Owners of restored courtyard houses and small hotels want a brass wall tap for a hand basin or a garden fountain. It should look like old craft work: bright metal, a thick curved spout with a wide mouth, and a lobed wall plate ornamented with leaves on a dotted ground. Nothing modern should catch the eye. It must still work like a new tap, with wet hands, and shut without force.

The tap screws into a half-inch fitting set flush in the finished wall. The fitting's thread may start at any angle, yet the tap must stand upright. A plumber must be able to renew the worn valve from the front, with common tools, while the tap stays on the wall.

The maker is a small foundry with a machine shop. It casts in sand and by lost wax, turns, mills, drills, broaches, presses, solders, engraves, polishes and plates. Local suppliers forge, laser cut, spin, mould rubber and plastics, and stock standard fittings, seals and fasteners.

| Subject | Target or limit |
|---|---|
| Yearly volume | 400 |
| Wall fitting | G1/2 female, 15 mm deep; at least 10 mm of thread entered |
| Wall plate | at most 5 mm off the wall; covers a 40 mm pipe hole against splashes and old marks 80 mm across |
| Overall size | 120 mm wide, 140 mm high, 140 mm out from the wall |
| Mass | 1.2 kg at most |
| Stream | leaves 85 to 115 mm from the wall |
| Supply | to 10 bar and 60 °C; tested at 16 bar |
| Flow at 3 bar | 10 to 15 L/min |
| Shut to fully open | 120° at most |
| Effort | 20 N at most under each of two fingers |
| Finger room, handle to wall | at least 15 mm |
| Abuse | 6 N m on the handle against its stop; 250 N down on the spout above the outlet |

---

**What the wall, the water and the hand ask**

Three load cases matter.

- **Hand on the spout.** The load acts 96 mm ahead of the wall plate's back, and the plate can stand 4 mm off the wall. The moment at the wall is 250 N × 100 mm = 25 N m.
- **Pressure.** The test is 16 bar, or 1.6 MPa.
- **Handle against its stop.** 6 N m passes through the handle's joint with the spindle.

**A valve that opens in one wrist movement**

1. **Quarter-turn ceramic headwork, bought whole.** A rubber-washer valve over an 11 mm hole must lift a quarter of that, 2.75 mm, for full flow. With a 2 mm pitch that is 1.4 turns, far over 120°. The ceramic headwork opens in 90°, and its spindle does not rise. It sets the G1/2 port, the 21 mm seat depth, the M24 × 1 collar and the 7.6 mm, 20-tooth spline.

2. **The barrel follows from the seat downwards.** The boss face is 22 mm above the inlet's axis, so the seat is at +1 mm. Below it come 4 mm of partition, 10.75 mm of waterway and 4 mm of wall, which end at −17.75 mm. That gives a 35.5 mm barrel with a 27.5 mm bore. Water passes under the partition, rises through an 11 mm hole into the headwork, and leaves above the partition. At 16 bar the barrel's hoop stress is 1.6 × 13.75 / 4 = 5.5 MPa, so casting sets the wall and not pressure.

3. **The boss seals with an O-ring.** An 18 × 2 ring lies in the headwork's 18 mm groove, inside a 21.2 mm recess. The gap is 1.6 mm, a 20% squeeze. A 30° lead-in opens to 22.35 mm, wider than the ring's 22 mm, so the ring is not cut on entry. The 24 mm collar still has a flat rim to seat on outside it.

**Upright on any thread**

4. **A soft gasket takes up the pitch.** The tap stands upright once in each 1.814 mm of thread. A union nut would allow any angle, but 5 mm behind the plate does not hide one. Instead, a 5 mm sponge gasket works between 4 and 2.2 mm, and 12 to 13.8 mm of the shank enters the fitting. Keeping sponge within the usual 25 to 50% squeeze over one pitch would take a 7.3 mm sheet and a gap of up to 5.5 mm, which is over the limit.

5. **The shank is thick.** Its bore is 11 mm, which leaves 3.8 mm of wall at the thread's root. The section modulus there is π(18.63⁴ − 11⁴)/(32 × 18.63) = 558 mm³, so the hand load gives 25,000 / 558 = 45 MPa. The thread runs out before the shoulder, which has a 0.8 mm radius.

**An ornament that a mould cannot draw**

6. **The wall plate is a separate sheet part.** The body's mould parts on its plane of symmetry. Ornament on an integral plate would face along that plane, and its grooves would lock in the sand. A 2 mm brass sheet can be engraved flat. It has 17 lobes, and its notches lie at least 45.5 mm from the centre, so it covers 91 mm everywhere. It slips over the inlet and rests on the body's first ring, pressed there by the gasket.

**Two fingers, and room behind them**

7. **A cross handle.** A single lever held to 20 N needs 1 N m / 20 N = 50 mm from axis to finger. With two fingers 25 mm is enough, and a cross offers them a pair of arms at any setting, to push without gripping, even when wet. A cross 66.5 mm across takes a finger on each of two arms, about 29 mm out: 1 / (2 × 0.029) = 17 N each. The spindle stands 48 mm ahead of the plate's back. Partway through the travel an arm points straight at the wall and still clears it by 48 − 33.25 + 2.2 = 17 mm.

8. **A splined socket with a sunk screw.** The socket is broached 11 mm deep. The screw groove and the lead-in leave about 7 mm bearing, on flanks 0.4 mm high. At 6 N m the flank pressure is 6000 / 3.6 / (20 × 0.4 × 7) = 30 MPa. Below the hub, the spindle's 6.6 mm root bears 16 × 6000 / (π × 6.6³) = 106 MPa in shear. An M3 screw enters the spindle's groove from between two arms, so the handle cannot lift off.

**Hiding the modern parts**

9. **A shroud covers the headwork.** It screws on the M24 × 1 collar. Its 16.5 mm hole passes the 7.6 mm spindle but hides the flats and corners of the 17 mm hexagon. The handle screw's mouth still faces the front when the tap is shut; the handle must go on half a turn round to hide it.

10. **The mouth is wide and the jet is not.** At 13 L/min a plain 36 mm mouth would carry 217,000 mm³/s over 1018 mm², only 0.2 m/s, and would not run full. A concealed M24 × 1 aerator sits 12 mm up inside it and sets the flow. The collar is 45 mm across to surround the recess. The bend turns 85°, so the stream leans 5° away from the wall.

**Making 400 a year**

- **Body, CC770S brass:** sand cast on a split pattern with one core, which is held at the three mouths. Round sections draw by themselves. The inlet is turned and threaded, and the port and outlet are milled and tapped. Port face, thread and seat are cut in one clamping, because their depth sets the headwork's seal.
- **Handle, CC754S:** sand cast, hub upwards, parted at the arms' widest line, with 6° draft on the hub. It is then drilled, cross tapped and broached; 2.5 mm below the teeth takes the chips.
- **Shroud, CW617N:** turned from bar, with a relief behind the thread.
- **Wall plate, C260 sheet:** laser cut, then engraved with a 120° point. A press die does not pay at this number.
- **Wall gasket:** laser cut from self-adhesive EPDM sponge.
- **Finish:** all brass is polished and left bare, so no fit allows for a coating. Bare brass dulls; the owner must polish it to keep it bright.
- **Bought:** headwork, aerator with washer and key, and O-ring, all accepted for drinking water; M3 × 3 stainless set screw.

**Putting it together**

1. Wash the body clear of sand and chips.
2. Put the greased O-ring on the headwork, screw it in until the collar seats, and tighten it well beyond 6 N m, so that a push against the open stop cannot unscrew it.
3. Test for leaks, shut and then open with the outlet plugged.
4. Screw the shroud down to the boss.
5. With the valve shut, push on the handle, its screw towards the inlet, and tighten the screw.
6. Screw in the aerator.
7. Slip the plate over the inlet, then push on the gasket and stick it to the plate.

**Check against the brief**

| Target | Verdict |
|---|---|
| 400 a year | About 8 a week, with no press or moulding dies; engraving time to be worked out |
| Thread entered, 10 mm | Met: 12 mm of shank at the least, 10.6 mm of it behind the end chamfer |
| Plate within 5 mm, tap upright | Met: 2.2 to 4 mm |
| 40 mm hole, 80 mm marks | Marks met: 91 mm cover. Hole covered by the 60 mm gasket; splash seal to be tested at both ends of its squeeze |
| 120 × 140 × 140 mm | Met: about 103 wide, 120 high, 125 out |
| 1.2 kg | About 1.02 kg estimated; to be weighed |
| Stream 85 to 115 mm out | Met: 101 to 103 mm at the mouth |
| 10 bar, 60 °C, 16 bar test | Low wall stress, and the aerator is rated to 70 °C; headwork's ratings to be confirmed, pressure to be tested |
| 10 to 15 L/min | 13 by the aerator's rating; to be tested on the whole tap |
| 120° | Met: 90° |
| 20 N per finger | 17 N if the headwork turns at 1 N m; to be tested |
| 15 mm finger room | Met: 17 mm at the worst angle |
| 6 N m on the handle | 30 MPa on the spline, 106 MPa in the spindle; supplier to confirm its alloy and stop, then to be tested |
| 250 N on the spout | 45 MPa nominal at the thread's root; notch to be worked out, then to be tested |
| Valve renewed from the front | Met: 1.5 mm key, hand, 17 mm spanner |

**Trade-offs and open points**

- The thread's root is the weakest section, and the figure leaves out its notch effect. Before release, the peak must be compared with CC770S's proof stress. The tap is no grab handle.
- Guests and children will drink at a basin or fountain. CC754S contains lead and does not resist dezincification, so the body is poured in CC770S, an alloy accepted for drinking water, and the headwork, O-ring and aerator are bought with the same acceptance. CC770S still contains some lead, and accepted parts do not make an approved tap, so the tap claims no drinking-water approval. This stays open: the whole tap must be tested for lead, and the buyer asked which approval is needed. The 250 N test must be made on a CC770S body, and sand-cast samples must be tested for dezincification.
- The gasket's squeeze runs from 20 to 56%, outside the usual range at both ends. It needs a sponge rated for all of that, or a 7.3 mm sheet, a shank 1 mm longer and the buyer's leave for a 5.5 mm gap.
- The ornament is engraved, not chased by hand: its leaves are flat and its halves mirror each other.
- The shroud's foot overhangs the boss by 0.3 mm at the sides, under its bead.
- The core is only about 8.5 mm thick in the inlet and needs care in handling and pouring.

design.py (build123d, millimetres) builds the pieces and their assembly, and ends with product, the parts list, where each made piece names the folder of its shop programs. Its other words: bodies: what moves as one, the first standing still; joins: how the copies of a body hold; joints: a tree, each at 0 in the pose drawn; holds_by: the pair that keeps a setting, or hand, or load; order: each copy with the way it comes from, and how far; show: about six seconds of the product at work; stands: false if it is held, hung or bolted down; mounted: what a wall, door or bench holds; yearly: how many are made in a year; spec: the ratings, loads, sizes and flows of such a product.

FILE: design.py
"""Brass wall tap: cross handle, quarter-turn ceramic headwork, chased flange."""
import math

from build123d import *


PIPE_D, PIPE_PITCH = 20.955, 1.814  # G1/2, ISO 228: the inlet and the headwork's port
CAP_D, CAP_PITCH = 24, 1  # M24x1 on the headwork's collar, for the shroud
SPLINE_D, SPLINE_ROOT, TEETH = 7.6, 6.6, 20  # the usual 20-tooth tap spline
BREAK = 0.3  # on machined edges

# Flange
FLANGE_T, FLANGE_EDGE = 2, 1
FLANGE_HOLE, HOLE_SINK = 21.4, 22.6  # slips over the inlet; the countersink clears the radius at its shoulder
LOBES, NOTCH_R, TIP_R, FLANK_R = 17, 45.5, 52, 12
NOTCH_ROUND, TIP_ROUND = 1.5, 6
ARCH_FOOT_R, ARCH_TIP_R, CIRCLE_R = 41.5, 48, 23.5  # the chased border, outside and inside
VEE_ANGLE, LINE_DEEP, END_DEEP = 120, 0.25, 0.28  # the tracer's strokes are engraved as vees with round ends
DOT_R, DOT_DEEP = 0.55, 0.15  # so is the ring punch's mark round each standing dot
DOT_PITCH, DOT_CLEAR = 1.65, 0.9
VEE_SLOPE = math.tan(math.radians(VEE_ANGLE / 2))
LEAVES = [
    [(0, 37.5), (-2, 40.5), (-6, 45), (-7, 42), (-6, 38.5), (-12, 37), (-18, 37.5), (-20, 39), (-23, 39.5), (-22.5, 36.5),
     (-20.5, 34.5), (-25, 30), (-31, 27.5), (-33.5, 28.5), (-36, 28.5), (-34, 25), (-28.5, 23.5), (-33, 17), (-39, 14.5),
     (-41.5, 14.5), (-44, 14), (-38, 9.5), (-31, 11.5), (-29, 12.5), (-26.5, 13), (-25, 10), (-22.5, 7)],
    [(0, 34.5), (-12, 34), (-21.5, 29.5), (-25.5, 21), (-19, 14)],
    [(-15, 18), (-19.5, 21), (-19, 25.5), (-12, 28.5), (-5, 27.5), (-2.5, 26), (-1, 23.5)],
    [(-23.5, 2), (-33, 2.5), (-44, 0.5), (-40, -3), (-37.5, -8), (-37.5, -12), (-38, -16), (-40.5, -17), (-42, -19),
     (-36, -20.5), (-31, -24), (-31, -27), (-29.5, -29.5), (-21, -26.5), (-13, -22), (-13, -30), (-18, -38), (-11, -35.5),
     (-8.5, -27), (-7.5, -24.5), (-5, -23)],
    [(-20, -12.5), (-22.5, -15), (-27, -16), (-29, -14.5), (-30, -12), (-28, -12.5), (-26, -11.5), (-31, -8), (-35, -13),
     (-29, -21), (-15.5, -17.5)],
    [(-1, -23.5), (-2.5, -36), (0, -45)]]
VEINS = [[(-35, -2.5), (-30, -0.5), (-25.5, 0)], [(-30, -5), (-28, -4), (-25, -4)], [(-36, 12.5), (-32, 14.5), (-28.5, 18)],
         [(-17, 24), (-14.5, 24), (-12, 23)], [(-32.5, 26), (-29, 25.5), (-26, 27)], [(-19.5, 32.5), (-16.5, 34.5), (-12.5, 35.5)],
         [(-27, 19), (-26.5, 16.5), (-25, 14)], [(-24, -8), (-22.5, -10), (-22, -12)]]

# Wall gasket: self-adhesive EPDM sponge, drawn free. The wall squeezes it to between 4 and 2.2, so that it takes up
# the pitch of the inlet's thread between one upright position and the next, and keeps the flange on the shoulder
GASKET_D, GASKET_BORE, GASKET_T = 60, 18, 5  # its bore closes into the root of the thread

# Body: the origin is where the inlet's axis meets the back of the flange
BARREL_D = 35.5
WALL = 4
SHANK_END, INLET_BORE, INLET_CHAMFER = 16, 11, 1.4  # 12 to 13.8 of it enters the wall fitting
THREAD_END, SHANK_ROUND = 1, 0.8  # the thread runs out behind the flange's seat, which has a radius at the shoulder
RINGS = [(21, -FLANGE_T), (22, -4.5), (19.5, -7.5), (19.8, -10.5), (BARREL_D / 2, -13.5)]  # two arcs: radius, y
RING_BLEND = 1.5
BEND_Y, BEND_R, BEND_ANGLE = -74, 22, 85
NECK, SHOULDER, COLLAR_D, COLLAR_H = 10.5, 2.5, 45, 19  # along the outlet, from the end of the bend
NECK_ROUND, LIP_ROUND = 3, 2
MOUTH_D, MOUTH_DEEP, MOUTH_CHAMFER = 36, 12, 1  # a recess, in whose floor the aerator sits
JET_D, JET_PITCH, JET_THREAD, JET_SEAT, JET_HOLE = 24, 1, 6, 11, 19  # M24x1 socket for a hidden aerator
THROAT, THROAT_L = 1, 5  # where along the outlet the bore narrows to the aerator, and over what length
VALVE_Y, BOSS_Z = -48, 22
BOSS_FOOT, BOSS_D, BOSS_CONE, BOSS_BLEND = 34, 27.5, 28, 8  # a cone, blended into the barrel and cut off at the boss's face
SEAT_DEEP, SEAT_HOLE, SEAT_SINK = 21, 11, 1.5  # to suit the G1/2 headwork
TAP_DRILL, PORT_THREAD = 19, 16.5
RECESS_D, RECESS_DEEP = 21.2, 2.6  # squeezes the O-ring 18x2 by 20%
LEAD_IN, LEAD_ANGLE = 1, 30  # opens wider than the O-ring, and ends above its middle
WEB_T, WEB_REACH, WEB_ROUND, WEB_FILLET = 5.5, 14.5, 6, 2  # the partition between inlet and spout
SEAT_Z = BOSS_Z - SEAT_DEEP
OUTLET = Pos(0, BEND_Y, -BEND_R) * Rot(BEND_ANGLE, 0, 0) * Pos(0, 0, BEND_R) * Rot(90, 0, 0)  # z along the stream
MOUTH = NECK + SHOULDER + COLLAR_H
JET = OUTLET * Pos(0, 0, MOUTH - MOUTH_DEEP) * Rot(180, 0, 0)  # the floor of the recess, z against the stream
LEAD_D = RECESS_D + 2 * LEAD_IN * math.tan(math.radians(LEAD_ANGLE))

# Headwork, as sold: the origin is the underside of its collar
WORKS_THREAD, WORKS_CAGE, WORKS_GROOVE = 9, 18.2, 18
DISC_D, DISC_T, DISC_Z, PORT_ANGLE = 15.6, 2.5, -15.5, 80  # the ceramic discs, and the face on which they slide
WINDOW_W, WINDOW_H, STEM_FOOT = 11, 5.5, 2
SEAL_BORE, SEAL_H = 12, 3.6  # the base seal, free; the seat squeezes it to 3
WORKS_COLLAR, WORKS_RIM, WORKS_AF, WORKS_HEX = 5, 1, 17, 6  # the collar seats on a plain rim below its thread
WORKS_NECK_D, WORKS_NECK, WORKS_UP, SPLINE_L = 10, 19.5, 36.5, 15
WAIST_D, WAIST_W = 6, 3.4  # the groove in the spline that takes a set screw
ORING_CORD = 2

# Aerator, as sold: the origin is its outlet face
AERATOR_L, AERATOR_THREAD, AERATOR_CORE, AERATOR_CELL, AERATOR_NOTCH = 10, 5, 22.6, 1.7, 2
AERATOR_SEAL = 1.3  # free; the seat squeezes it to 1

# Shroud
SHROUD_D, SHROUD_H, SHROUD_HOLE, SHROUD_LIP, DOME_H, DOME_R = 28, 21.5, 16.5, 1, 8, 8.5
SHROUD_FOOT, BEAD_D, BEAD_CREST, BEAD_H, BEAD_R = 29.5, 31, 1.5, 3.5, 2.1
SHROUD_BORE, SHROUD_THREAD, RELIEF_D, RELIEF_W, VAULT_R = 23, 5.5, 24.4, 2, 9.5
COUNTERBORE = WORKS_RIM + 0.2  # clears the headwork's rim

# Handle: the origin is the underside of the hub
SPAN, ARM_T, ARM_W, ARM_FLAT, TIP_BULGE, ROOT_ROUND, EDGE_ROUND = 66.5, 9.5, 8.5, 6.5, 3, 6, 1.2
HUB_H, HUB_D, HUB_DRAFT = 9.5, 13.2, 6
SOCKET_DRILL, SOCKET_DEEP, BROACH_DEEP, SPLINE_PLAY = 6.8, 13.5, 11, 0.1  # the spindle seats on the end of the teeth
SOCKET_SINK = 8.2  # leads the broach and the spindle in
SCREW_D, SCREW_L = 3, 3  # ISO 4026 M3x3; its tip stands in the spindle's groove
SCREW_SINK, SCREW_Z, SCREW_ANGLE = 3.6, 5, -45  # the countersunk mouth of its hole, midway between two arms
HUB_AT_SCREW = HUB_D / 2 + SCREW_Z * math.tan(math.radians(HUB_DRAFT))
HANDLE_Z, HANDLE_ANGLE = WORKS_UP - BROACH_DEEP, -54  # above the boss

UP = (Align.CENTER, Align.CENTER, Align.MIN)
DOWN = (Align.CENTER, Align.CENTER, Align.MAX)


def polar(r, angle):
    return Vector(r, 0).rotate(Axis.Z, angle)


def arcs(points, side=1):
    """A chain of arcs, each through three points; side -1 mirrors it."""
    points = [(side * x, y) for x, y in points]
    return [Edge.make_three_point_arc(*points[k:k + 3]) for k in range(0, len(points) - 1, 2)]


def serration(play=0):
    """The corners of the spline's section."""
    return [polar(((SPLINE_ROOT if k % 2 else SPLINE_D) + play) / 2, SCREW_ANGLE + k * 180 / TEETH) for k in range(2 * TEETH)]


def spout_path(start, end):
    """The centre line from y = start, round the bend, and so far along the outlet."""
    with BuildLine() as path:
        run = Line((0, start, 0), (0, BEND_Y, 0))
        TangentArc(run @ 1, OUTLET.position, tangent=run % 1)
        Line(OUTLET.position, (OUTLET * Pos(0, 0, end)).position)
    return path.wire()


def body_outside(boss_z=BOSS_Z):
    """The solid casting from the flange forward."""
    with BuildPart() as outside:
        with BuildSketch(Plane.XZ.offset(FLANGE_T)):
            Circle(BARREL_D / 2)
        sweep(path=spout_path(-FLANGE_T, NECK + SHOULDER))
        with Locations((0, VALVE_Y, 0)):
            Cone(BOSS_FOOT / 2, BOSS_D / 2, BOSS_CONE, align=UP, rotation=(0, 0, 90))
        fillet([e for e in outside.edges(Select.NEW) if e.geom_type != GeomType.LINE], BOSS_BLEND)
        split(bisect_by=Plane.XY.offset(boss_z), keep=Keep.BOTTOM)
        with BuildSketch():
            with BuildLine():
                add(arcs(RINGS))
                Polyline(RINGS[-1], (0, RINGS[-1][1]), (0, -FLANGE_T), RINGS[0])
            make_face()
        revolve(axis=Axis.Y)
        fillet([outside.edges().filter_by(GeomType.CIRCLE).sort_by_distance((*p, 0))[0] for p in RINGS[2::2]], RING_BLEND)
        with BuildSketch(Plane(OUTLET * Rot(90, 0, 0))) as collar:
            Polygon((0, NECK), (BARREL_D / 2, NECK), (COLLAR_D / 2, NECK + SHOULDER), (COLLAR_D / 2, MOUTH), (0, MOUTH), align=None)
            fillet(collar.vertices().group_by(Axis.X)[-1].sort_by(Axis.Y)[0], 1)
            fillet(collar.vertices().group_by(Axis.X)[-1].sort_by(Axis.Y)[-1], LIP_ROUND)
        revolve(axis=Axis(OUTLET))
        fillet(outside.edges().filter_by(GeomType.CIRCLE).sort_by_distance((OUTLET * Pos(0, 0, NECK)).position)[0], NECK_ROUND)
    return outside.part


def waterway():
    """The cored rooms on both sides of the partition."""
    r, start = BARREL_D / 2 - WALL, -FLANGE_T - 2 * WALL
    with BuildPart() as room:
        with BuildSketch(Plane.XZ.offset(-start)):
            Circle(r)
        sweep(path=spout_path(start, THROAT))
        with Locations(Plane.XZ.offset(FLANGE_T + WALL)):
            Cone(INLET_BORE / 2, r, WALL, align=UP)
        fillet(room.edges().filter_by(GeomType.CIRCLE).filter_by_position(Axis.Y, start - 0.1, start + 0.1), WALL)
        with Locations(OUTLET * Pos(0, 0, THROAT)):
            Cone(r, JET_HOLE / 2, THROAT_L, align=UP)
            Cylinder(JET_HOLE / 2, MOUTH - THROAT, align=UP)
        z = SEAT_Z + SEAT_SINK - WEB_T / 2
        with BuildSketch(Plane.YZ):
            with BuildLine():
                FilletPolyline((VALVE_Y + WEB_REACH, BARREL_D / 2), (VALVE_Y + WEB_REACH, z), (VALVE_Y - WEB_REACH, z),
                               (VALVE_Y - WEB_REACH, -BARREL_D / 2), radius=WEB_ROUND)
            trace(line_width=WEB_T)
        extrude(amount=BARREL_D / 2, both=True, mode=Mode.SUBTRACT)
        fillet(room.edges(Select.NEW), WEB_FILLET)
    return room.part


def make_body():
    with BuildPart() as body:
        add(body_outside())
        with Locations(Plane.XZ.offset(FLANGE_T)):
            Cylinder(PIPE_D / 2, FLANGE_T + SHANK_END, align=DOWN)
        fillet(body.edges().filter_by(GeomType.CIRCLE).sort_by_distance((0, -FLANGE_T, 0))[0], SHANK_ROUND)
        chamfer(body.edges().group_by(Axis.Y)[-1], INLET_CHAMFER)
        add(waterway(), mode=Mode.SUBTRACT)
        with Locations(Plane.XZ.offset(FLANGE_T + WALL)):
            Cylinder(INLET_BORE / 2, FLANGE_T + WALL + SHANK_END, align=DOWN, mode=Mode.SUBTRACT)
        with Locations((0, VALVE_Y, BOSS_Z)):
            for d, deep in (RECESS_D, RECESS_DEEP), (PIPE_D, PORT_THREAD), (TAP_DRILL, SEAT_DEEP), (SEAT_HOLE, SEAT_DEEP + WEB_T):
                Cylinder(d / 2, deep, align=DOWN, mode=Mode.SUBTRACT)
            Cone(RECESS_D / 2, LEAD_D / 2, LEAD_IN, align=DOWN, mode=Mode.SUBTRACT)
        with Locations(JET):
            Cylinder(MOUTH_D / 2, MOUTH_DEEP, align=DOWN, mode=Mode.SUBTRACT)
            for d, deep in (JET_D, JET_THREAD), (JET_D - JET_PITCH, JET_SEAT):
                Cylinder(d / 2, deep, align=UP, mode=Mode.SUBTRACT)
        with Locations(OUTLET * Pos(0, 0, MOUTH)):
            Cone(MOUTH_D / 2, MOUTH_D / 2 + MOUTH_CHAMFER, MOUTH_CHAMFER, align=DOWN, mode=Mode.SUBTRACT)
    return body.part


def arches(foot_r, tip_r):
    """A ring of pointed arches, one for each lobe, with a tip straight down."""
    corners = [polar(foot_r if k % 2 else tip_r, -90 + k * 180 / LOBES) for k in range(2 * LOBES + 1)]
    with BuildLine() as ring:
        for a, b in zip(corners, corners[1:]):
            RadiusArc(a, b, -FLANK_R)
    return ring.wire()


def flange_outline():
    with BuildSketch() as outline:
        add(Face(arches(NOTCH_R, TIP_R)))
        fillet([v for v in outline.vertices() if Vector(v).length > TIP_R - 0.1], TIP_ROUND)
        fillet([v for v in outline.vertices() if Vector(v).length < NOTCH_R + 0.1], NOTCH_ROUND)
    return outline.face()


def chased_lines():
    """The leaves and their veins, on both halves, each line as its arcs."""
    return [arcs(points, side) for side in (1, -1) for points in LEAVES + VEINS]


def dots():
    """The centres of the dots: a honeycomb inside the border, off the leaves and close up to the lines."""
    border = arches(ARCH_FOOT_R, ARCH_TIP_R)
    lines = Compound([border, *(arc for points in LEAVES for arc in arcs(points))])
    fields = [Face(border), *(Face(Wire(arcs(p) + Wire.make_polygon([p[-1], (0, 0), p[0]], close=False).edges())) for p in LEAVES)]
    n = round(ARCH_TIP_R / DOT_PITCH) + 5
    grid = [Vector(-(i + j % 2 / 2) * DOT_PITCH, j * DOT_PITCH * math.sqrt(3) / 2) for j in range(-n, n) for i in range(n)]
    left = [p for p in grid if CIRCLE_R + DOT_CLEAR < p.length < ARCH_TIP_R
            and sum(f.is_inside(p - (0.01, 0)) for f in fields) % 2 and lines.distance_to(p) > DOT_CLEAR]
    return left + [Vector(-p.X, p.Y) for p in left if p.X]


def vee(r, deep, angle=360):
    """An engraved groove on a radius about the z axis."""
    with BuildPart() as groove:
        with BuildSketch(Plane.XZ):
            Polygon((r - deep * VEE_SLOPE, 0), (r, -deep), (r + deep * VEE_SLOPE, 0), align=None)
        revolve(axis=Axis.Z, revolution_arc=angle)
    return groove.part


def stroke(arc):
    """The groove along an arc of the ornament, without its round ends."""
    a, b = arc @ 0 - arc.arc_center, arc @ 1 - arc.arc_center
    return Plane(arc.arc_center, x_dir=a if a.cross(b).Z > 0 else b, z_dir=(0, 0, 1)) * vee(arc.radius, LINE_DEEP, a.get_angle(b))


def make_flange():
    lines = [arc for line in (arches(ARCH_FOOT_R, ARCH_TIP_R).edges(), *chased_lines()) for arc in line]
    strokes, circle, ring = [stroke(arc) for arc in lines], vee(CIRCLE_R, LINE_DEEP), vee(DOT_R, DOT_DEEP)
    with BuildPart() as flange:
        extrude(flange_outline(), amount=FLANGE_T, dir=(0, 0, 1))
        fillet(flange.edges().group_by(Axis.Z)[-1], FLANGE_EDGE)
        with Locations((0, 0, FLANGE_T)):
            CounterSinkHole(FLANGE_HOLE / 2, HOLE_SINK / 2, FLANGE_T, VEE_ANGLE)
            add([circle, *strokes], mode=Mode.SUBTRACT)
            with Locations(list({arc @ end for arc in lines for end in (0, 1)})):
                Cone(0, END_DEEP * VEE_SLOPE, END_DEEP, align=DOWN, mode=Mode.SUBTRACT)
            with Locations(dots()):
                add(ring, mode=Mode.SUBTRACT)
    return flange.part


def make_wall_gasket():
    with BuildPart() as gasket:
        Cylinder(GASKET_D / 2, GASKET_T, align=UP)
        Hole(GASKET_BORE / 2)
    return gasket.part


def make_shroud():
    r, hole, bore, dome = SHROUD_D / 2, SHROUD_HOLE / 2, SHROUD_BORE / 2, SHROUD_H - DOME_H
    with BuildPart() as shroud:
        with BuildSketch(Plane.XZ):
            with BuildLine():
                foot = RadiusArc((SHROUD_FOOT / 2, 0), (BEAD_D / 2, BEAD_CREST), -BEAD_R)
                bead = RadiusArc(foot @ 1, (r, BEAD_H), -BEAD_R)
                wall = Line(bead @ 1, (r, dome))
                crown = RadiusArc(wall @ 1, (hole + BREAK, SHROUD_H), -DOME_R)
                lip = Polyline(crown @ 1, (hole, SHROUD_H - BREAK), (hole, SHROUD_H - SHROUD_LIP))
                vault = RadiusArc(lip @ 1, (bore, dome), VAULT_R)
                Polyline(vault @ 1, (bore, SHROUD_THREAD + RELIEF_W), (RELIEF_D / 2, SHROUD_THREAD + RELIEF_W),
                         (RELIEF_D / 2, SHROUD_THREAD), (CAP_D / 2, SHROUD_THREAD), (CAP_D / 2, COUNTERBORE + 0.2),
                         (RELIEF_D / 2, COUNTERBORE), (RELIEF_D / 2, 0), foot @ 0)
            make_face()
        revolve(axis=Axis.Z)
    return shroud.part


def barrel_outline(wide, flat):
    """Flat above and below, bulging at both ends: an arm's section, and its side view."""
    with BuildSketch() as outline:
        with BuildLine():
            for s in 1, -1:
                ThreePointArc((s * flat / 2, -ARM_T / 2), (s * wide / 2, 0), (s * flat / 2, ARM_T / 2))
                Line((-flat / 2, s * ARM_T / 2), (flat / 2, s * ARM_T / 2))
        make_face()
    return outline.sketch


def handle_casting():
    middle = HUB_H + ARM_T / 2
    with BuildPart() as bar:
        extrude(Plane.YZ * barrel_outline(ARM_W, ARM_FLAT), amount=SPAN, both=True)
        extrude(Plane.XZ * barrel_outline(SPAN, SPAN - 2 * TIP_BULGE), amount=ARM_W, both=True, mode=Mode.INTERSECT)
    with BuildPart() as casting:
        with Locations(Pos(0, 0, middle), Pos(0, 0, middle) * Rot(0, 0, 90)):
            add(bar.part)
        fillet([e for e in casting.edges() if math.hypot(e.center().X, e.center().Y) < ARM_W], ROOT_ROUND)
        levels = casting.edges().group_by(Axis.Z)
        tips = [e for e in casting.edges() if math.hypot(e.center().X, e.center().Y) > SPAN / 2 - TIP_BULGE / 2]
        fillet(levels[0] + levels[-1] + tips, EDGE_ROUND)
        with BuildSketch():
            Circle(HUB_D / 2)
        extrude(amount=HUB_H + 2, taper=-HUB_DRAFT)
    return casting.part


def make_handle():
    with BuildPart() as handle:
        add(handle_casting())
        chamfer(handle.edges().group_by(Axis.Z)[0], BREAK)
        with Locations(Rot(180, 0, 0)):
            CounterSinkHole(SOCKET_DRILL / 2, SOCKET_SINK / 2, SOCKET_DEEP, 90)
        with BuildSketch():
            Polygon(*serration(SPLINE_PLAY), align=None)
        extrude(amount=BROACH_DEEP, mode=Mode.SUBTRACT)
        with Locations(Pos(0, 0, SCREW_Z) * Rot(0, 0, SCREW_ANGLE) * Rot(0, 90, 0)):
            with Locations((0, 0, HUB_AT_SCREW)):
                CounterSinkHole(SCREW_D / 2, SCREW_SINK / 2, HUB_AT_SCREW, 90)
    return handle.part


def quadrants(d, angle):
    """Two opposite sectors about the x axis: the ports of the fixed disc, the wings of the moving one."""
    with BuildSketch() as sectors:
        with PolarLocations(0, 2):
            Polygon((0, 0), polar(d, -angle / 2), polar(d, angle / 2), align=None)
        Circle(d / 2, mode=Mode.INTERSECT)
    return sectors.sketch


def make_headwork_housing():
    with BuildPart() as housing:
        Cylinder(WORKS_CAGE / 2, SEAT_DEEP - 1, align=DOWN)
        Cylinder(PIPE_D / 2, WORKS_THREAD, align=DOWN)
        with BuildSketch():  # the O-ring's groove
            Circle(PIPE_D)
            Circle(WORKS_GROOVE / 2, mode=Mode.SUBTRACT)
        extrude(amount=-RECESS_DEEP, mode=Mode.SUBTRACT)
        Cylinder(CAP_D / 2, WORKS_COLLAR, align=UP)
        with BuildSketch(Plane.XY.offset(WORKS_COLLAR)):
            RegularPolygon(WORKS_AF / 2, 6, major_radius=False)
        extrude(amount=WORKS_HEX)
        Cylinder(WORKS_NECK_D / 2, WORKS_NECK, align=UP)
        with Locations((0, 0, DISC_Z)):  # above the fixed disc: the spindle's bore, its room and two windows
            Cylinder(SPLINE_D / 2 + 0.05, WORKS_NECK - DISC_Z, align=UP, mode=Mode.SUBTRACT)
            Cylinder(DISC_D / 2 + 0.2, WINDOW_H, align=UP, mode=Mode.SUBTRACT)
            Box(2 * WORKS_CAGE, WINDOW_W, WINDOW_H, align=UP, mode=Mode.SUBTRACT)
        with Locations((0, 0, DISC_Z - DISC_T)):  # below it: the base seal's pocket
            Cylinder(DISC_D / 2 + 0.2, SEAL_H, align=DOWN, mode=Mode.SUBTRACT)
        with BuildSketch(Plane.XY.offset(DISC_Z)):
            add(quadrants(SEAL_BORE, PORT_ANGLE))
            Circle(STEM_FOOT / 2 + 0.3, mode=Mode.SUBTRACT)
        extrude(amount=-DISC_T, mode=Mode.SUBTRACT)
    return housing.part

def make_headwork_spindle():
    with BuildPart() as spindle:
        with BuildSketch(Plane.XY.offset(DISC_Z)):  # the moving disc
            add(quadrants(DISC_D, 180 - PORT_ANGLE))
            Circle(STEM_FOOT / 2)
        extrude(amount=WINDOW_H - 0.05)
        with Locations((0, 0, WORKS_UP - SPLINE_L)):
            Cylinder(SPLINE_D / 2, WORKS_UP - SPLINE_L - DISC_Z - WINDOW_H + 0.05, align=DOWN)
        with BuildSketch(Plane.XY.offset(WORKS_UP)):
            Polygon(*serration(), align=None)
        extrude(amount=-SPLINE_L)
        with BuildSketch(Plane.XY.offset(HANDLE_Z + SCREW_Z)):
            Circle(SPLINE_D)
            Circle(WAIST_D / 2, mode=Mode.SUBTRACT)
        extrude(amount=WAIST_W / 2, both=True, mode=Mode.SUBTRACT)
    return spindle.part


def make_headwork_seal():
    with BuildPart() as seal:
        with BuildSketch(Plane.XY.offset(-SEAT_DEEP)):
            Circle(DISC_D / 2)
            Circle(SEAL_BORE / 2, mode=Mode.SUBTRACT)
        extrude(amount=SEAL_H)
    return seal.part


def make_o_ring():
    with BuildPart() as ring:
        Torus((WORKS_GROOVE + ORING_CORD) / 2, ORING_CORD / 2)
    return ring.part


def make_aerator():
    with BuildPart() as aerator:
        Cylinder(JET_D / 2, AERATOR_THREAD, align=UP)
        chamfer(aerator.edges().filter_by(GeomType.CIRCLE), 0.4)
        Cylinder(AERATOR_CORE / 2, AERATOR_L, align=UP)
        with BuildSketch():  # the honeycomb that straightens the stream; sieve and flow regulator are left out
            with Locations([p for p in HexLocations(1.15, 15, 15).local_locations if p.position.length < (JET_HOLE - AERATOR_CELL) / 2 - 0.25]):
                RegularPolygon(AERATOR_CELL / 2, 6, major_radius=False)
        extrude(amount=AERATOR_L, mode=Mode.SUBTRACT)
        with PolarLocations(JET_D / 2 - 0.8, 8):  # for its key
            Box(2.4, AERATOR_NOTCH, 3, mode=Mode.SUBTRACT)
    return aerator.part


def make_aerator_seal():
    with BuildPart() as seal:
        with BuildSketch(Plane.XY.offset(AERATOR_L)):
            Circle(AERATOR_CORE / 2)
            Circle(JET_HOLE / 2, mode=Mode.SUBTRACT)
        extrude(amount=AERATOR_SEAL)
    return seal.part


def make_set_screw():
    with BuildPart() as screw:
        Cylinder(SCREW_D / 2, SCREW_L, align=DOWN)
        chamfer(screw.edges().group_by(Axis.Z)[0], 0.35)
        with BuildSketch():
            RegularPolygon(0.75, 6, major_radius=False)  # for a 1.5 mm key
        extrude(amount=-1.2, mode=Mode.SUBTRACT)
    return screw.part


AXIS_Z = 53.8  # height of the inlet above the lowest point of the collar
INLET = Pos(0, 0, AXIS_Z)
VALVE = INLET * Pos(0, VALVE_Y, BOSS_Z)
SPINDLE = VALVE * Rot(0, 0, HANDLE_ANGLE)
HANDLE = SPINDLE * Pos(0, 0, HANDLE_Z)
SCREW = HANDLE * Pos(0, 0, SCREW_Z) * Rot(0, 0, SCREW_ANGLE) * Rot(0, 90, 0) * Pos(0, 0, WAIST_D / 2 + SCREW_L)

if __name__ == "__main__":
    assembly = Compound(children=[
        INLET * make_body(),  # Body-1
        INLET * Rot(90, 0, 0) * make_flange(),  # Flange-1
        INLET * Rot(-90, 0, 0) * make_wall_gasket(),  # Wall gasket-1
        INLET * JET * make_aerator(),  # Aerator-1
        INLET * JET * make_aerator_seal(),  # Aerator seal-1
        SPINDLE * make_headwork_housing(),  # Headwork housing-1
        SPINDLE * make_headwork_spindle(),  # Headwork spindle-1
        VALVE * make_headwork_seal(),  # Headwork seal-1
        VALVE * Pos(0, 0, -RECESS_DEEP / 2) * make_o_ring(),  # O-ring-1
        VALVE * make_shroud(),  # Shroud-1
        HANDLE * make_handle(),  # Handle-1
        SCREW * make_set_screw(),  # Set screw-1
    ])

HEADWORK = "ceramic tap headwork G1/2, 90 degrees, shuts clockwise, long spline 7.6 x 20 with set-screw groove, collar M24x1, accepted for drinking water"
AERATOR = "concealed aerator insert M24x1, honeycomb, 13 L/min at 3 bar, to 70 C, with EPDM washer and key, accepted for drinking water"
DOWNSTREAM = list(Plane(OUTLET).z_dir)
product = {
    "name": "Brass wall tap with cross handle",
    "yearly": 400,
    "pieces": {
        "Body": {"folder": "body", "material": "brass CC770S", "finish": "brass", "threads": [
            {"male": True, "d": PIPE_D, "pitch": PIPE_PITCH, "from": [0, SHANK_END, 0], "to": [0, THREAD_END, 0]},
            {"male": False, "d": JET_D, "pitch": JET_PITCH, "from": list(JET.position), "to": list((JET * Pos(0, 0, JET_THREAD)).position)},
            {"male": False, "d": PIPE_D, "pitch": PIPE_PITCH, "from": [0, VALVE_Y, BOSS_Z - RECESS_DEEP], "to": [0, VALVE_Y, BOSS_Z - WORKS_THREAD - 1]}]},
        "Flange": {"folder": "flange", "material": "brass C260", "finish": "brass"},
        "Wall gasket": {"folder": "wall_gasket", "material": "foam", "finish": "black rubber"},
        "Shroud": {"folder": "shroud", "material": "brass CW617N", "finish": "brass", "threads": [
            {"male": False, "d": CAP_D, "pitch": CAP_PITCH, "from": [0, 0, COUNTERBORE], "to": [0, 0, SHROUD_THREAD]}]},
        "Handle": {"folder": "handle", "material": "brass CC754S", "finish": "brass"},
        "Headwork housing": {"bought": HEADWORK, "material": "brass", "finish": "brass", "grams": 44, "threads": [
            {"male": True, "d": PIPE_D, "pitch": PIPE_PITCH, "from": [0, 0, -WORKS_THREAD], "to": [0, 0, -RECESS_DEEP]},
            {"male": True, "d": CAP_D, "pitch": CAP_PITCH, "from": [0, 0, WORKS_COLLAR], "to": [0, 0, WORKS_RIM]}]},
        "Headwork spindle": {"bought": HEADWORK, "material": "brass", "finish": "brass", "grams": 13},
        "Headwork seal": {"bought": HEADWORK, "material": "rubber EPDM", "finish": "black rubber", "grams": 0.7},
        "Aerator": {"bought": AERATOR, "material": "pom", "finish": "grey plastic", "grams": 3.7, "threads": [
            {"male": True, "d": JET_D, "pitch": JET_PITCH, "from": [0, 0, 0.5], "to": [0, 0, AERATOR_THREAD]}]},
        "Aerator seal": {"bought": AERATOR, "material": "rubber EPDM", "finish": "black rubber", "grams": 0.3},
        "O-ring": {"bought": "ORING 18x2", "material": "rubber EPDM accepted for drinking water", "finish": "black rubber"},
        "Set screw": {"bought": "ISO4026 M3x3", "material": "stainless steel 304", "finish": "stainless steel"},
    },
    "bodies": {"tap": ["Body-1"], "handle": ["Headwork spindle-1", "Handle-1", "Set screw-1"]},
    "joins": [["Wall gasket-1", "Flange-1", "glue"], ["Wall gasket-1", "Body-1", "press"]],
    # the stops at both ends, and the friction of discs and spindle rings that keeps a setting, lie inside the headwork
    "joints": [{"name": "valve", "type": "hinge", "on": "tap", "moves": "handle", "at": list(VALVE.position), "axis": [0, 0, 1],
                "range": [0, 90], "holds_by": ["Headwork spindle-1", "Headwork housing-1"]}],
    "order": [
        {"put": ["Body-1"]},
        {"group": "headwork", "steps": [  # it comes with its O-ring on, and is screwed in, as are shroud, set screw and aerator
            {"put": ["Headwork housing-1", "Headwork spindle-1", "Headwork seal-1"]},
            {"put": ["O-ring-1"], "from": [0, 0, -1], "travel": 25}]},
        {"put": ["@headwork"], "from": [0, 0, 1], "travel": 25},
        {"put": ["Shroud-1"], "from": [0, 0, 1], "travel": 35},
        {"put": ["Handle-1"], "from": [0, 0, 1], "travel": 15},
        {"put": ["Set screw-1"], "from": list(polar(1, HANDLE_ANGLE + SCREW_ANGLE)), "travel": 10},
        {"put": ["Aerator-1", "Aerator seal-1"], "from": DOWNSTREAM, "travel": 20},
        {"put": ["Flange-1"], "from": [0, 1, 0], "travel": 25},
        {"put": ["Wall gasket-1"], "from": [0, 1, 0], "travel": 25}],
    "show": [{"move": {"valve": 90}, "seconds": 2}, {"move": {"valve": 40}, "seconds": 1.5}, {"move": {"valve": 90}, "seconds": 1},
             {"move": {"valve": 0}, "seconds": 1.5}],
    "stands": False,
    "mounted": ["Body-1"],  # the taped inlet screws into a fitting inside the wall
    "spec": {
        "mates": [["Body-1", "G1/2"]],
        "loads": [{"in": "Body-1", "bar": 16}, {"joint": "valve", "newton_metres": 6},  # test pressure; the handle against its stop
                  {"on": "Body-1", "newtons": 250, "way": [0, 0, -1], "at": [0, BEND_Y - BEND_R, AXIS_Z]}],  # a hand leaning on the spout
        "flows": [{"of": "water", "bar": 10, "in": [0, SHANK_END - 2, AXIS_Z], "out": list((INLET * OUTLET * Pos(0, 0, MOUTH - 3)).position),
                   "open": {"valve": 90}, "shut": {"valve": 0}, "bore": 4}]},  # the bore of one port in the discs
}
